Roofers need a mid clamp: the fastener that stands between two framed solar modules and holds both down. Installers now carry a different clamp for each frame height and add separate earthing parts. We want one clamp for all common frames that also bonds both frames to the rail. Each is sold with a short piece of rail.

The installer fits it into the rail from above, one-handed and without tools. It must then stand by itself while the next module is laid. Final tightening is from above with a 1/2 inch socket. A failed module must come out of the middle of an array. The clamp lives outdoors for 25 years, in rain and frost.

Fixed interfaces: the rail's top slot has a 7.5 mm mouth, lips 4.5 mm thick and a room 15 mm wide and 9.3 mm high. Roof feet hold the rail from below by 1/4 inch T-bolts, which need a 7.5 mm mouth and a room 15 x 5 mm.

The maker is a volume metal-hardware works. It has no plastics or welding shop, and assembly must need no hand adjustment.

| Target | Value |
|---|---|
| Volume | 1,000,000 a year |
| Frame height, one size | 30 to 46 mm |
| Gap between modules | 12 to 15 mm |
| Cover on each frame | 8 to 11 mm |
| Height above frames, tightened | 14 mm at most |
| Length along module edge | 60 mm at most |
| Rail piece | within 100 x 30 x 36 mm |
| Mass | clamp 75 g, with rail 180 g at most |
| Uplift per clamp, no yielding | 1.4 kN |
| Push to fit by hand | 20 N at most |
| Tightening torque | 10 N m at most |
| Bond, to UL 2703 | under 0.1 ohm; 750 A for 4 s |
| Works cost with rail | $1.60 at most |

# The design

**Sixteen millimetres of travel under a low top**

The frame range asks for 16 mm of travel, and nothing may stand more than 14 mm above the frames. That rules out two simple layouts.

- A T-bolt with a nut on top, long enough for a 46 mm frame, stands 16 mm further out on a 30 mm frame. With a 6 mm cap it is already 22 mm high.
- A long bolt into a nut in the slot keeps its head low, but its tip must drop 16 mm between the tallest and the lowest frame. The slot's floor is only 13.8 mm below the rail's top.

So the thread goes into a hollow post that stands in the gap, and a bolt screws down into it. The post's top is 28.8 mm above the rail, just under the lowest frame.

The bolt is 1/4-20 UNC and 29.6 mm long. On a 46 mm frame its tip is 6.4 mm inside the post. On a 30 mm frame it stops 1.9 mm short of the end of the tapped length. A 1-1/8 inch bolt would enter only 5.4 mm on the tall frame, and a 1-1/4 inch bolt would run out of thread on the low one.

**A cap that fits a 15 mm gap**

A top-hat channel with the bolt's head down in the gap is the cheap shape. But a 1/2 inch hexagon is 14.7 mm across its corners, which leaves no room for walls or socket. The crown therefore sits on top, with two wings over the frames and two legs down into the gap.

The gap adds up from the middle: a post 9.525 mm across its flats, 0.575 mm of total play and two legs of 1.65 mm make 13.4 mm. Pads at the leg tips cut the play to 0.275 mm where the legs turn the post. The legs are 22.6 mm long, so they still lap the post by 5.4 mm on a 46 mm frame.

The cap is 6061-T6 aluminium. In stainless steel the same section would weigh about 88 g, more than the whole clamp may. The cost aim makes it an extrusion: wings, legs, pads and the relief at the frame's corner come with the section. A saw cut remains, with one bolt hole and four pin seats drilled from below.

**What 8 N m does**

With friction of 0.1 in the waxed thread and 0.2 under the flange, each newton of clamp force takes 0.52 + 1.43 N mm of torque. So 8 N m gives about 4 kN, well above the uplift. As a severe case I add the whole uplift, for 5.4 kN.

- Bolt: 5,400 / 20.5 mm² = 263 MPa in tension, against 450 MPa for A2-70.
- Post's neck, 7 mm and solid: 5,400 / 38.5 mm² = 140 MPa.
- Crown, 5 mm thick with an 8 mm hole: each half carries 2,700 N with a lever of 6.85 mm between the flange's teeth and the pins. On (50 - 8) x 5² / 6 = 175 mm³ that is 106 MPa, against about 240 MPa. Frames that bear only at the wing tips lengthen the lever to 10.9 mm: 2,700 x 10.9 / 175 = 168 MPa. A 4 mm crown, with 112 mm³, would reach about 260 MPa there, past yield. The cap's length of 50 mm also keeps this stress down.

**Dropping in and locking by hand**

The post ends in a T-foot, 7.1 mm wide and 14.6 mm long. It drops through the 7.5 mm mouth lengthwise and turns under the lips. Two opposite corners are rounded to clear the slot's walls by 0.2 mm. The other two are square and stop the turn after about 93 degrees.

The foot must not turn back before tightening. With no plastics shop, a moulded spring holder is out, so a 4 mm steel ball and a coil spring go into a pocket in the foot. At rest the spring is 0.83 mm short of its free length; at 8.2 N/mm it lifts the foot with 6.8 N. Two lugs then rise into the mouth and stop the foot turning back by more than about 5 degrees. To turn it, the hand presses the foot down 0.8 mm, which takes 13 N.

The hand turns the cap, so the cap must show where the foot points. The post's hexagon is drawn out to 13 mm along the foot. Its other flats are 11.3 mm apart and cannot enter the legs.

**Lifting the cap again**

The cap must rise with the bolt so that the next frame can slide in. A return spring around the post has no room: there is under 0.3 mm between leg and post. A collar under the crown does the lifting. Its sleeve passes through the crown and butts on the bolt's head, leaving 0.2 mm of end play, and the ring below is crimped into the thread. If the bolt is driven down with no modules in place, the collar lands on the post and the sleeve carries the force to the head, not through the cap.

**Bonding without loose parts**

Four hardened points, two over each frame, pierce the anodising. They are slim, 0.9 mm at the root, so that they sink in and let the wings seat. I estimate 2.5 to 3.2 kN for all four, still to be tested. Knurled shanks cut into the cap. The flange's ramp teeth bite the crown, and their steep faces resist loosening. Sharp ribs on the foot bite the rail's lips.

**The rail piece**

The two fixed slots stand one above the other in a section 25 mm wide and 32 mm high. The web between them is hollow, because filling it would add 25 g and bring the total to 191 g. At 90 mm long, the rail gives each frame 38 mm to rest on. It is extruded 6061-T6, sawn and anodised.

**Making a million**

- Post, 304 stainless: cold-formed in one piece with hexagon, foot and pocket, since there is no welding. The neck is an undercut, so it is turned. The bore is drilled and tapped, with 1.9 mm of room under the thread.
- Collar, 304: cold-formed and pierced.
- Pins, 420 stainless: cold-headed, knurled and hardened.
- Spring: coiled from 0.6 mm stainless wire.
- Bought: the ball and the serrated flange bolt. The bolt's 1/2 inch head and its length are a special order.

**Order of assembly**

1. Press the four pins into the cap.
2. Pass the bolt through the crown, slip the collar on from below and crimp it.
3. Put spring and ball in the foot. One stroke stakes the rim over the ball and coins ribs and lugs.
4. Slide the legs over the post and run the waxed bolt in.

Nothing is adjusted by hand: the sleeve's length sets the end play.

**Check against the brief**

- Frames 30 to 46 mm: met at 46 mm, to be tested at 30 mm. The wings travel from 29.4 to 47.5 mm above the rail, so a 46 mm frame passes under the 1.3 mm points. On a 30 mm frame the collar clears the post by only 0.6 mm, and the foot's ribs and the flange's teeth use up some of that as they bite, and would need 1.2 mm if fully sunk. Their real bite has to be worked out, and the post shortened if needed; at full torque the collar must still be clear.
- Gap: met, 13.4 mm. Cover: met, 9.4 mm.
- Height above frames: met, 13 mm. Length: met, 50 mm.
- Rail piece: met, 90 x 25 x 32 mm.
- Mass: met, 70 g and 166 g.
- Push: met, 13 N. Torque: met, 8 N m.
- Standing by itself: to be tested. The spring's 6.8 N acts only 2.45 mm from the foot's ribs, so a light push at the cap tilts the clamp along the rail. If it leans too far for the next frame, it needs a stronger spring.
- Uplift: open, and to be tested. The nominal stresses worked out above are below yield, with 168 MPa in the crown where frames bear only at the wing tips, but the edge of the crown's hole and the roots of the neck and of the rail's lips are higher. A notch factor of about 1.8 puts the hole's edge at some 300 MPa, past yield, so the crown must be thicker. The foot across its pocket and the rail's lips still need sums. Test also with the foot near the rail's end.
- Bond and fault current: open, and to be tested. Two point roots give only 1.3 mm² per frame. The bolt carries the whole current: 750² x 4 x 0.00072 / (20.5² x 0.004) = about 960 K of heating, losses aside. A better conductor from cap to rail is needed first; it isn't in the model yet.
- 25 years outdoors: to be tested. Stainless, anodising and a drain hole in the post serve it.
- Removing a module: met. The bolt screws out and the cap lifts off; the post stays until a module is clear.
- Cost and volume: not costed; prices and cycle times for a million a year have to be worked out. The extrusions, the cold-formed parts and the one-piece post serve it.

Still open: the thin legs bend for good if the cap is forced past its stop, at an estimated 1.5 N m, which a hand can reach. They must be thicker; a 15 mm gap leaves 0.8 mm for each, and the clamp's mass limit leaves 5 g for legs and crown together.

Trade-offs I accept:
- The clamp cocks if it is slid by its cap; it must be pushed low on the post.
- Nothing stops the bolt at the top.
- On a 46 mm frame, about 5.2 mm of the thread is fully formed and engaged.

design.py (build123d, millimetres) builds the pieces and their assembly, and ends with product, the parts list, where each made piece names the folder of its shop programs. Its other words: bodies: what moves as one, the first standing still; joins: how the copies of a body hold; joints: a tree, each at 0 in the pose drawn; after: joints that move first; holds_by: the pair that keeps a setting, or hand, or load; stops: copies that meet at the end of a range; couples: gears, screws, belts and cables; springs: their two ends; order: each copy with the way it comes from, and how far; show: about six seconds of the product at work; stands: false if it is held, hung or bolted down; mounted: what a wall, door or bench holds; set: formed after fitting; comes_out: pulls right out; carries: the load of its use; yearly: how many are made in a year; spec: the ratings, loads, sizes and flows of such a product; turn: leaves its place by turning; tools: tool points with their payload.

FILE: design.py
"""Height-adjustable mid clamp for framed solar modules, locked in a length of its rail."""

from math import acos, atan2, cos, degrees, hypot, radians, sqrt, tan

from build123d import *


# Thread, 1/4-20 UNC to ASME B1.1
THREAD_D = 6.35
PITCH = 1.27

CAP_LENGTH = 50  # along the module's edge; the crown needs it for the clamp force
CAP_EDGE_R = 0.4
WING_T = 6
WING_R = 11.25
WING_TIP_R = 0.7
RELIEF_W = 1.2  # clears the frame's corner
RELIEF_DEPTH = 0.4
CROWN_T = 5  # 4 mm would yield where frames bear only at the wing tips
CROWN_CORNER_R = 0.6
MODULE_GAP = 13.4
LEG_LENGTH = 22.6
LEG_T = 1.65
PAD_T = 0.15  # the pads ride on the post's flats and turn it
PAD_LENGTH = 3.3
PAD_RAMP = 0.6
BOLT_HOLE_D = 8
SEAT_D = 2.4

# Bonding pins, two in each wing; hardened, and so slim that they sink in and let the wings seat on the frames
PIN_SPAN = 22.8
PIN_ROW = 16
PIN_D = 2.5  # knurled, so that it cuts through the anodising of its seat
PIN_LENGTH = 2
PIN_END_D = 0.5  # its back is coned, to bed on the floor of its seat
POINT_D = 0.9
POINT_TIP_D = 0.1
POINT_LENGTH = 1.3

# Serrated flange bolt, bought in A2-70 with its thread waxed
HEAD_AF = 12.7
HEAD_H = 7
HEAD_CHAMFER = 30
FLANGE_D = 16.2
FLANGE_T = 1.8
FLANGE_SLOPE = 12
TEETH = 24
TOOTH_H = 0.6
DISH_D = 12.4  # the flange is dished, so that only its teeth bear
DISH_DEPTH = 0.3
BOLT_LENGTH = 29.6  # to order; 1-1/4 in would run out of thread on the lowest frame
BOLT_LEAD = 0.6

# Collar, crimped into the thread; its sleeve butts on the bolt's head, which sets the end play and backs the lower stop
COLLAR_D = 9.5
COLLAR_T = 1.4
COLLAR_CHAMFER = 0.3
SLEEVE_D = 7.8
END_PLAY = 0.2

# Post
POST_AF = 9.525
POST_AC = 13  # the hexagon is drawn out along the foot, so that the legs fit it only in line with the foot
POST_LENGTH = 27.4
POST_CHAMFER = 8
POST_LIFT = 1.4  # of the hexagon over the rail
NECK_D = 7
NECK_TOP_R = 0.7
NECK_ROOT_R = 1
TAP_DRILL = 5.3
TAP_DEPTH = 24.3  # with a bottoming tap
BORE_DEPTH = 26.2
MOUTH_D = 7.4
DRAIN_D = 2  # through one flat, at the bore's floor
DRILL_POINT = 118

# T-foot, for a rail slot that takes 1/4 in T-bolts
FOOT_LENGTH = 14.6
FOOT_W = 7.1
FOOT_T = 8.5  # to the crests of its teeth; so thick that the ball's pocket ends under the neck
FOOT_TOOTH_H = 0.6  # two sharp ribs on each end bite the lips and bond the rail
LEAD_IN = 1.1  # the leading rib's flank runs on to the foot's side, and draws it under the lip
COIN_STOCK = 0.1  # on top of the foot, for teeth and lugs

# Detent: a sprung ball lifts the foot, and two lugs click into the slot's mouth; pressed down, the foot turns back
LUG_H = 0.6  # over the teeth
BALL_D = 4
POCKET_D = 4.2
POCKET_DEPTH = 7.6
RIM_D = 3.5  # staked over the ball
STAKE_DEPTH = 0.3
SPRING_D = 4
SPRING_WIRE = 0.6
SPRING_COILS = 3.5
SPRING_FREE = 5.8

RAIL_LENGTH = 90
RAIL_W = 25
RAIL_H = 32
RAIL_WALL = 2.5
RAIL_CORNER_R = 1.5
RAIL_EDGE_R = 0.4
LAND_W = 13
LAND_H = 0.6
SLOT_MOUTH = 7.5
SLOT_W = 15
SLOT_H = 9.3
LIP_T = 4.5
GROOVE_TOP = 7.5
GROOVE_H = 5.5
GROOVE_DEPTH = 2
BEAD_R = 0.4
BASE_LIP_T = 3  # a second slot, underneath, takes the T-bolts of the roof's feet
BASE_SLOT_H = 5

# Setting and ratings
OPENING = 44.7  # from the rail to the wings
HEAD_ANGLE = -19
FRAME_MIN = 30
FRAME_MAX = 46
FRAME_PLAY = 0.2  # under the points, as the thickest frame slides in
TORQUE = 8  # N m
CLAMP_FORCE = 4000  # N
UPLIFT = 1400  # N

COLLAR_DROP = CROWN_T + END_PLAY + COLLAR_T
SLEEVE_TOP = COLLAR_DROP + DISH_DEPTH
HEX_Z = FOOT_T + LIP_T + POST_LIFT
POST_H = HEX_Z + POST_LENGTH
POST_DROP = (POST_AC - POST_AF) / 2 * tan(radians(POST_CHAMFER))
BORE_FLOOR = POST_H - BORE_DEPTH
DRAIN_Z = BORE_FLOOR + DRAIN_D / 2
TOOTH_ROOT = FOOT_T - FOOT_TOOTH_H
BLANK_T = TOOTH_ROOT + COIN_STOCK
PUSH = SLOT_H - FOOT_T
BALL_Z = BALL_D / 2 - PUSH
SPRING_Z = BALL_Z + sqrt((BALL_D / 2) ** 2 - (SPRING_D / 2 - SPRING_WIRE) ** 2)
SPRING_FITTED = POCKET_DEPTH - SPRING_Z
PIN_PLACES = [(x * PIN_SPAN / 2, y * PIN_ROW / 2) for x in (-1, 1) for y in (-1, 1)]
ON_BASE = (Align.CENTER, Align.CENTER, Align.MIN)


def point_depth(d):
    return d / 2 / tan(radians(DRILL_POINT / 2))


def corners(sketch, *points):
    return [sketch.vertices().sort_by_distance((*point, 0))[0] for point in points]


def cap_section():
    """The wings' undersides lie on y = 0."""
    outer = MODULE_GAP / 2
    inner = outer - LEG_T
    wing = outer + sqrt(WING_R**2 - (WING_R - WING_T) ** 2)
    ceiling = WING_T - CROWN_T
    pad_top = PAD_LENGTH - LEG_LENGTH
    with BuildSketch(mode=Mode.PRIVATE) as section:
        with BuildLine():
            Line((0, WING_T), (outer, WING_T))
            RadiusArc((outer, WING_T), (wing, 0), WING_R)
            Polyline((wing, 0), (outer + RELIEF_W, 0), (outer, RELIEF_DEPTH), (outer, -LEG_LENGTH),
                     (inner - PAD_T, -LEG_LENGTH), (inner - PAD_T, pad_top), (inner, pad_top + PAD_RAMP),
                     (inner, ceiling), (0, ceiling), (0, WING_T))
        make_face()
        fillet(corners(section, (wing, 0)), WING_TIP_R)
        fillet(corners(section, (inner, ceiling), (inner - PAD_T, -LEG_LENGTH)), CROWN_CORNER_R)
        fillet(corners(section, (outer, RELIEF_DEPTH), (outer, -LEG_LENGTH)), CAP_EDGE_R)
        mirror(about=Plane.YZ)
    return section.sketch


def make_cap():
    with BuildPart() as cap:
        with BuildSketch(Plane.XZ):
            add(cap_section())
        extrude(amount=CAP_LENGTH / 2, both=True)
        Hole(BOLT_HOLE_D / 2)
        with Locations(*PIN_PLACES):
            Cylinder(SEAT_D / 2, PIN_LENGTH, align=ON_BASE, mode=Mode.SUBTRACT)
        with Locations(*[(x, y, PIN_LENGTH) for x, y in PIN_PLACES]):
            Cone(SEAT_D / 2, 0, point_depth(SEAT_D), align=ON_BASE, mode=Mode.SUBTRACT)
    return cap.part


def make_pin():
    """The shoulder, which takes the hollow press punch, lies on z = 0."""
    shank = PIN_LENGTH - point_depth(PIN_D - SEAT_D)
    with BuildPart() as pin:
        Cylinder(PIN_D / 2, shank, align=ON_BASE)
        with Locations((0, 0, shank)):
            Cone(PIN_D / 2, PIN_END_D / 2, point_depth(PIN_D - PIN_END_D), align=ON_BASE)
        with Locations((0, 0, -POINT_LENGTH)):
            Cone(POINT_TIP_D / 2, POINT_D / 2, POINT_LENGTH, align=ON_BASE)
    return pin.part


def tooth_gap():
    """The room beside one ramp tooth of the flange: deepest on +x, running out anticlockwise to z = 0."""
    with BuildPart(mode=Mode.PRIVATE) as gap:
        with BuildSketch(Plane.XZ):
            with Locations((DISH_D / 2, TOOTH_H)):
                Rectangle(FLANGE_D / 2, 2 * TOOTH_H, align=(Align.MIN, Align.MAX))
        with BuildLine():
            Helix(TEETH * TOOTH_H, TOOTH_H, DISH_D / 2, direction=(0, 0, -1), lefthand=True)
        sweep(is_frenet=True)
    return gap.part


def make_bolt():
    """The tips of the teeth lie on z = 0."""
    corner = HEAD_AF / 2 / cos(radians(30))
    drop = (corner - HEAD_AF / 2) * tan(radians(HEAD_CHAMFER))
    apex = FLANGE_T + FLANGE_D / 2 * tan(radians(FLANGE_SLOPE))
    with BuildPart() as bolt:
        with BuildSketch(Plane.XZ):
            Polygon((0, FLANGE_T), (corner, FLANGE_T), (corner, HEAD_H - drop), (HEAD_AF / 2, HEAD_H), (0, HEAD_H), align=None)
        revolve(axis=Axis.Z)
        with BuildSketch():
            RegularPolygon(corner, 6)
        extrude(amount=HEAD_H, mode=Mode.INTERSECT)
        with BuildSketch(Plane.XZ):
            Polygon((0, -BOLT_LENGTH), (THREAD_D / 2 - BOLT_LEAD, -BOLT_LENGTH), (THREAD_D / 2, BOLT_LEAD - BOLT_LENGTH),
                    (THREAD_D / 2, DISH_DEPTH), (DISH_D / 2 - DISH_DEPTH, DISH_DEPTH), (DISH_D / 2, 0), (FLANGE_D / 2, 0),
                    (FLANGE_D / 2, FLANGE_T), (0, apex), align=None)
        revolve(axis=Axis.Z)
        # Ramp teeth, whose steep faces resist loosening
        gap = tooth_gap()
        with PolarLocations(0, TEETH):
            add(gap, mode=Mode.SUBTRACT)
    return bolt.part


def make_collar():
    with BuildPart() as collar:
        Cylinder(COLLAR_D / 2, COLLAR_T, align=ON_BASE)
        chamfer(collar.edges().sort_by(Axis.Z)[-1], COLLAR_CHAMFER)
        Cylinder(SLEEVE_D / 2, SLEEVE_TOP, align=ON_BASE)
        Hole(THREAD_D / 2)
    return collar.part


def post_outline():
    """The hexagon, with its long way along x."""
    end, side = POST_AC / 2, POST_AF / 2
    flat = end - side * tan(radians(30))
    with BuildSketch(mode=Mode.PRIVATE) as outline:
        Polygon((end, 0), (flat, side), (-flat, side), (-end, 0), (-flat, -side), (flat, -side), align=None)
    return outline.sketch


def foot_outline():
    """Two corners are cut to the turning circle; the two square ones stop the twist."""
    with BuildSketch(mode=Mode.PRIVATE) as outline:
        Circle(FOOT_LENGTH / 2)
        Rectangle(FOOT_LENGTH, FOOT_W, mode=Mode.INTERSECT)
        for quarter in (Align.MIN, Align.MAX):
            Rectangle(FOOT_LENGTH / 2, FOOT_W / 2, align=quarter)
    return outline.sketch


def foot_end():
    """The +x half of the foot as coined, before it is cut to its outline; it leads with its -y edge."""
    side = FOOT_W / 2
    with BuildPart(mode=Mode.PRIVATE) as end:
        Box(FOOT_LENGTH, FOOT_W, TOOTH_ROOT, align=(Align.MIN, Align.CENTER, Align.MIN))
        # Teeth
        with BuildSketch(Plane.YZ.offset(SLOT_MOUTH / 2)):
            with Locations((LEAD_IN - side, 0), (side - LEAD_IN, 0)):
                Polygon((-FOOT_TOOTH_H, TOOTH_ROOT), (FOOT_TOOTH_H, TOOTH_ROOT), (0, FOOT_T), align=None)
        extrude(amount=FOOT_LENGTH / 2)
        # Lug
        Box(side, side, FOOT_T + LUG_H, align=(Align.MIN, Align.MAX, Align.MIN))
        # Lead-in, on teeth and lug
        with BuildSketch(Plane.YZ):
            with Locations((-side, FOOT_T - LEAD_IN)):
                Polygon((0, 0), (side, side), (0, side), align=None)
        extrude(amount=FOOT_LENGTH, mode=Mode.SUBTRACT)
    return end.part


def make_post(staked=True):
    """The foot stands on z = 0 and lies along x. The stroke that stakes the ball in also coins its teeth and lugs."""
    neck = NECK_D / 2
    root = TOOTH_ROOT if staked else BLANK_T
    waist = FOOT_T + LIP_T / 2
    with BuildPart() as post:
        # Neck and column
        with BuildSketch(Plane.XZ) as profile:
            Polygon((0, 0), (POST_AF / 2, 0), (POST_AF / 2, root), (neck, root), (neck, HEX_Z), (POST_AC / 2, HEX_Z),
                    (POST_AC / 2, POST_H - POST_DROP), (POST_AF / 2, POST_H), (0, POST_H), align=None)
            fillet(corners(profile, (neck, root)), NECK_ROOT_R)
            fillet(corners(profile, (neck, HEX_Z)), NECK_TOP_R)
        revolve(axis=Axis.Z)
        # Foot
        if staked:
            end = foot_end()
            with PolarLocations(0, 2):
                add(end)
        else:
            Cylinder(FOOT_LENGTH, root, align=ON_BASE)
        with BuildPart(mode=Mode.INTERSECT):
            extrude(foot_outline(), amount=waist)
            extrude(Pos(Z=waist) * post_outline(), amount=POST_H)
        # Detent pocket, tapped bore and drain
        Cylinder(POCKET_D / 2, POCKET_DEPTH, align=ON_BASE, mode=Mode.SUBTRACT)
        with BuildSketch(Plane.XZ):
            Polygon((0, BORE_FLOOR - point_depth(TAP_DRILL)), (TAP_DRILL / 2, BORE_FLOOR), (TAP_DRILL / 2, POST_H - TAP_DEPTH),
                    (THREAD_D / 2, POST_H - TAP_DEPTH), (THREAD_D / 2, POST_H - (MOUTH_D - THREAD_D) / 2),
                    (MOUTH_D / 2, POST_H), (0, POST_H), align=None)
        revolve(axis=Axis.Z, mode=Mode.SUBTRACT)
        with BuildSketch(Plane.XZ):
            with Locations((0, DRAIN_Z)):
                Circle(DRAIN_D / 2)
        extrude(amount=-POST_AF, mode=Mode.SUBTRACT)
        if staked:
            # A ring punch leaves a groove and drives the rim in
            with BuildSketch(Plane.XZ):
                Polygon((RIM_D / 2, 0), (POCKET_D / 2, 0), (POCKET_D / 2, 2 * STAKE_DEPTH), align=None)
            revolve(axis=Axis.Z)
            with BuildSketch(Plane.XZ):
                with Locations((POCKET_D / 2 + STAKE_DEPTH, 0)):
                    Polygon((0, 0), (STAKE_DEPTH, 0), (STAKE_DEPTH, STAKE_DEPTH), align=None)
            revolve(axis=Axis.Z, mode=Mode.SUBTRACT)
    return post.part


def make_ball():
    with BuildPart() as ball:
        Sphere(BALL_D / 2)
    return ball.part


def make_spring():
    with BuildPart() as spring:
        Cylinder(SPRING_D / 2, SPRING_FITTED, align=ON_BASE)
        Hole(SPRING_D / 2 - SPRING_WIRE)
    return spring.part


def rail_section():
    """The top lies on y = 0."""
    side = RAIL_W / 2
    groove = side - GROOVE_DEPTH
    groove_bottom = GROOVE_TOP + GROOVE_H
    slot_floor = LIP_T + SLOT_H
    base_lip = BASE_LIP_T - RAIL_H
    base_slot = base_lip + BASE_SLOT_H
    with BuildSketch(mode=Mode.PRIVATE) as section:
        Polygon((0, -RAIL_H), (side, -RAIL_H), (side, -groove_bottom), (groove, -groove_bottom), (groove, -GROOVE_TOP),
                (side, -GROOVE_TOP), (side, -LAND_H), (LAND_W / 2 + LAND_H, -LAND_H), (LAND_W / 2, 0), (SLOT_MOUTH / 2, 0),
                (SLOT_MOUTH / 2, -LIP_T), (SLOT_W / 2, -LIP_T), (SLOT_W / 2, -slot_floor), (0, -slot_floor), align=None)
        fillet(corners(section, (side, -LAND_H), (side, -RAIL_H)), RAIL_CORNER_R)
        fillet(corners(section, (side, -GROOVE_TOP), (side, -groove_bottom), (SLOT_MOUTH / 2, 0)), RAIL_EDGE_R)
        with Locations((groove, -GROOVE_TOP - GROOVE_H / 2)):
            Circle(BEAD_R)
        # The lower slot and the hollow
        Polygon((0, -RAIL_H), (SLOT_MOUTH / 2, -RAIL_H), (SLOT_MOUTH / 2, base_lip), (SLOT_W / 2, base_lip), (SLOT_W / 2, base_slot),
                (0, base_slot), align=None, mode=Mode.SUBTRACT)
        with Locations((0, base_slot + RAIL_WALL)):
            Rectangle(side - RAIL_WALL, -slot_floor - base_slot - 2 * RAIL_WALL, align=Align.MIN, mode=Mode.SUBTRACT)
        mirror(about=Plane.YZ)
    return section.sketch


def make_rail():
    with BuildPart() as rail:
        with BuildSketch(Plane.YZ):
            add(rail_section())
        extrude(amount=RAIL_LENGTH / 2, both=True)
    return rail.part


FOOT_LEVEL = RAIL_H - LIP_T - FOOT_T
WING_LEVEL = RAIL_H + OPENING
CROWN_LEVEL = WING_LEVEL + WING_T
DESCENT = CROWN_LEVEL - COLLAR_DROP - FOOT_LEVEL - POST_H  # until the collar meets the post
RISE = FRAME_MAX + POINT_LENGTH + FRAME_PLAY - OPENING
SLIDE = (RAIL_LENGTH - FOOT_LENGTH) / 2
# The foot's square corners meet the slot's walls just past crosswise, and again when it is turned the wrong way
CORNER_ANGLE = degrees(atan2(FOOT_W, FOOT_LENGTH))
WALL_ANGLE = degrees(acos(SLOT_W / hypot(FOOT_LENGTH, FOOT_W)))
TURN_LOCKED = WALL_ANGLE - CORNER_ANGLE
TURN_BACK = 180 - WALL_ANGLE - CORNER_ANGLE
TURN_PER_MM = 360 / PITCH

if __name__ == "__main__":
    pin = make_pin()
    assembly = Compound(children=[
        Location((0, 0, RAIL_H)) * make_rail(),  # Rail-1
        Location((0, 0, FOOT_LEVEL), 90) * make_post(),  # Post-1
        Location((0, 0, FOOT_LEVEL + SPRING_Z)) * make_spring(),  # Detent spring-1
        Location((0, 0, FOOT_LEVEL + BALL_Z)) * make_ball(),  # Detent ball-1
        Location((0, 0, WING_LEVEL)) * make_cap(),  # Cap-1
        *[Location((x, y, WING_LEVEL)) * pin for x, y in PIN_PLACES],  # Bonding pin
        Location((0, 0, CROWN_LEVEL), HEAD_ANGLE) * make_bolt(),  # Bolt-1
        Location((0, 0, CROWN_LEVEL - COLLAR_DROP)) * make_collar(),  # Collar-1
    ])

PINS = [f"Bonding pin-{k + 1}" for k in range(len(PIN_PLACES))]
UP, DOWN = [0, 0, 1], [0, 0, -1]

product = {
    "name": "Solar module mid clamp",
    "yearly": 1000000,
    "pieces": {
        "Cap": {"folder": "cap", "material": "aluminium 6061-T6", "finish": "black anodised"},
        "Bonding pin": {"folder": "pin", "material": "stainless steel 420", "finish": "blackened steel"},
        "Bolt": {"bought": "serrated flange bolt 1/4-20 x 29.6 mm, 1/2 in head, A2-70, waxed", "material": "stainless steel 304",
                 "finish": "blackened steel",
                 "threads": [{"male": True, "d": THREAD_D, "pitch": PITCH, "from": [0, 0, -BOLT_LENGTH], "to": [0, 0, -PITCH]}]},
        "Collar": {"folder": "collar", "material": "stainless steel 304", "finish": "blackened steel"},
        "Post": {"folder": "post", "material": "stainless steel 304", "finish": "blackened steel", "set": True,
                 "threads": [{"male": False, "d": THREAD_D, "pitch": PITCH,
                              "from": [0, 0, POST_H], "to": [0, 0, POST_H - TAP_DEPTH]}]},
        "Detent spring": {"folder": "spring", "material": "stainless steel 304", "finish": "stainless steel"},
        "Detent ball": {"bought": f"BALL {BALL_D}", "material": "stainless steel 316", "finish": "stainless steel"},
        "Rail": {"folder": "rail", "material": "aluminium 6061-T6", "finish": "black anodised"},
    },
    "bodies": {
        "rail": ["Rail-1"],
        "ball": ["Detent ball-1"],
        "post": ["Post-1", "Detent spring-1"],
        "cap": ["Cap-1", *PINS],
        "bolt": ["Bolt-1", "Collar-1"],
    },
    "joins": [["Collar-1", "Bolt-1", "crimp"], *[[name, "Cap-1", "press"] for name in PINS]],
    "joints": [
        # The clamp slides along the slot on its ball, which stays on the floor as the post is pressed down
        {"name": "place", "type": "slide", "on": "rail", "moves": "ball", "at": [0, 0, FOOT_LEVEL], "axis": [1, 0, 0],
         "range": [-SLIDE, SLIDE], "comes_out": True},
        # Pressed down and turned 90 degrees, the foot also lifts out of the slot
        {"name": "foot", "type": "turn-slide", "on": "ball", "moves": "post", "at": [0, 0, FOOT_LEVEL], "axis": UP,
         "range": {"slide": [-PUSH, 0], "turn": [TURN_LOCKED, TURN_BACK]}, "after": {"foot.slide": -PUSH},
         "holds_by": ["Post-1", "Rail-1"]},  # the lugs, in the slot's mouth
        # The range ends at the top working height; no stop is there, and the bolt screws right out
        {"name": "height", "type": "slide", "on": "post", "moves": "cap", "at": [0, 0, WING_LEVEL], "axis": UP,
         "range": [-DESCENT, RISE], "comes_out": True},
        {"name": "tighten", "type": "hinge", "on": "cap", "moves": "bolt", "at": [0, 0, CROWN_LEVEL], "axis": UP,
         "range": [-DESCENT * TURN_PER_MM, RISE * TURN_PER_MM]},
    ],
    "couples": [{"follows": "height", "drive": "tighten", "ratio": 1 / TURN_PER_MM, "between": ["Post-1", "Bolt-1"]}],
    "springs": [{"copy": "Detent spring-1", "from": ["ball", [0, 0, FOOT_LEVEL + SPRING_Z]], "to": ["post", [0, 0, FOOT_LEVEL + POCKET_DEPTH]]}],
    "stops": [{"joint": "foot.slide", "at": -PUSH, "between": ["Post-1", "Rail-1"]},
              {"joint": "foot.slide", "at": 0, "between": ["Post-1", "Rail-1"]},
              {"joint": "foot.turn", "at": TURN_LOCKED, "between": ["Post-1", "Rail-1"]},
              {"joint": "foot.turn", "at": TURN_BACK, "between": ["Post-1", "Rail-1"]},
              {"joint": "height", "at": -DESCENT, "between": ["Collar-1", "Post-1"]}],
    "order": [
        {"group": "top", "steps": [
            {"put": ["Cap-1"]},
            {"put": PINS, "from": DOWN, "travel": 30},
            {"put": ["Bolt-1"], "from": UP, "travel": 35},
            {"put": ["Collar-1"], "from": DOWN, "travel": 32}]},
        {"group": "clamp", "steps": [
            {"put": ["Detent ball-1"]},
            {"put": ["Detent spring-1"], "from": UP, "travel": 10},
            {"put": ["Post-1"], "from": UP, "travel": 10},  # then its rim is staked
            {"put": ["@top"], "from": UP, "travel": 15}]},  # the bolt is screwed in while the legs slide on
        {"put": ["Rail-1"]},
        {"put": ["@clamp"], "from": [1, 0, 0], "travel": 65},  # from the rail's end; on the roof it is dropped in and twisted
    ],
    "show": [
        {"move": {"foot.slide": -PUSH}, "seconds": 0.2},
        {"move": {"foot.turn": 90}, "seconds": 0.6},
        {"move": {"foot.turn": 0}, "seconds": 0.6},
        {"move": {"foot.slide": 0}, "seconds": 0.2},
        {"move": {"place": 10}, "seconds": 0.5},
        {"move": {"tighten": (FRAME_MIN - OPENING) * TURN_PER_MM}, "seconds": 2.2, "steady": True},
        {"move": {"tighten": 0}, "seconds": 1.5, "steady": True},
        {"move": {"place": 0}, "seconds": 0.5},
    ],
    "carries": [{"on": ["Cap-1"], "newtons": UPLIFT, "way": UP}],
    "mounted": ["Rail-1"],
    "stands": False,
    "spec": {
        "mates": [["Post-1", "T-slot for 1/4 in T-bolts"], ["Cap-1", "module frame 30 to 46"], ["Bolt-1", "1/2 in hexagon socket"],
                  ["Rail-1", "1/4 in T-bolt of a roof foot"]],
        # Between laid modules the bolt screws out and lifts the cap off; the post stays locked in the rail until a module is out
        "swap": {"pull": UP, "grip": "Bolt-1", "release": "tighten", "live": False, "tools": True},
        # The array's voltage, its string fuse and the fault current; the clamp itself is at earth potential
        "volts": 1500, "amps": 30, "hz": 0, "ka": 0.75, "watts_lost": 0,
        "grams": 166,  # 70 without the rail
        "work": [{"drive": "tighten", "by": "arm", "out": "height", "travel": FRAME_MAX - FRAME_MIN, "newtons": CLAMP_FORCE}],
        "loads": [{"on": "Cap-1", "newtons": UPLIFT, "way": UP}, {"joint": "tighten", "newton_metres": TORQUE}],
    },
}
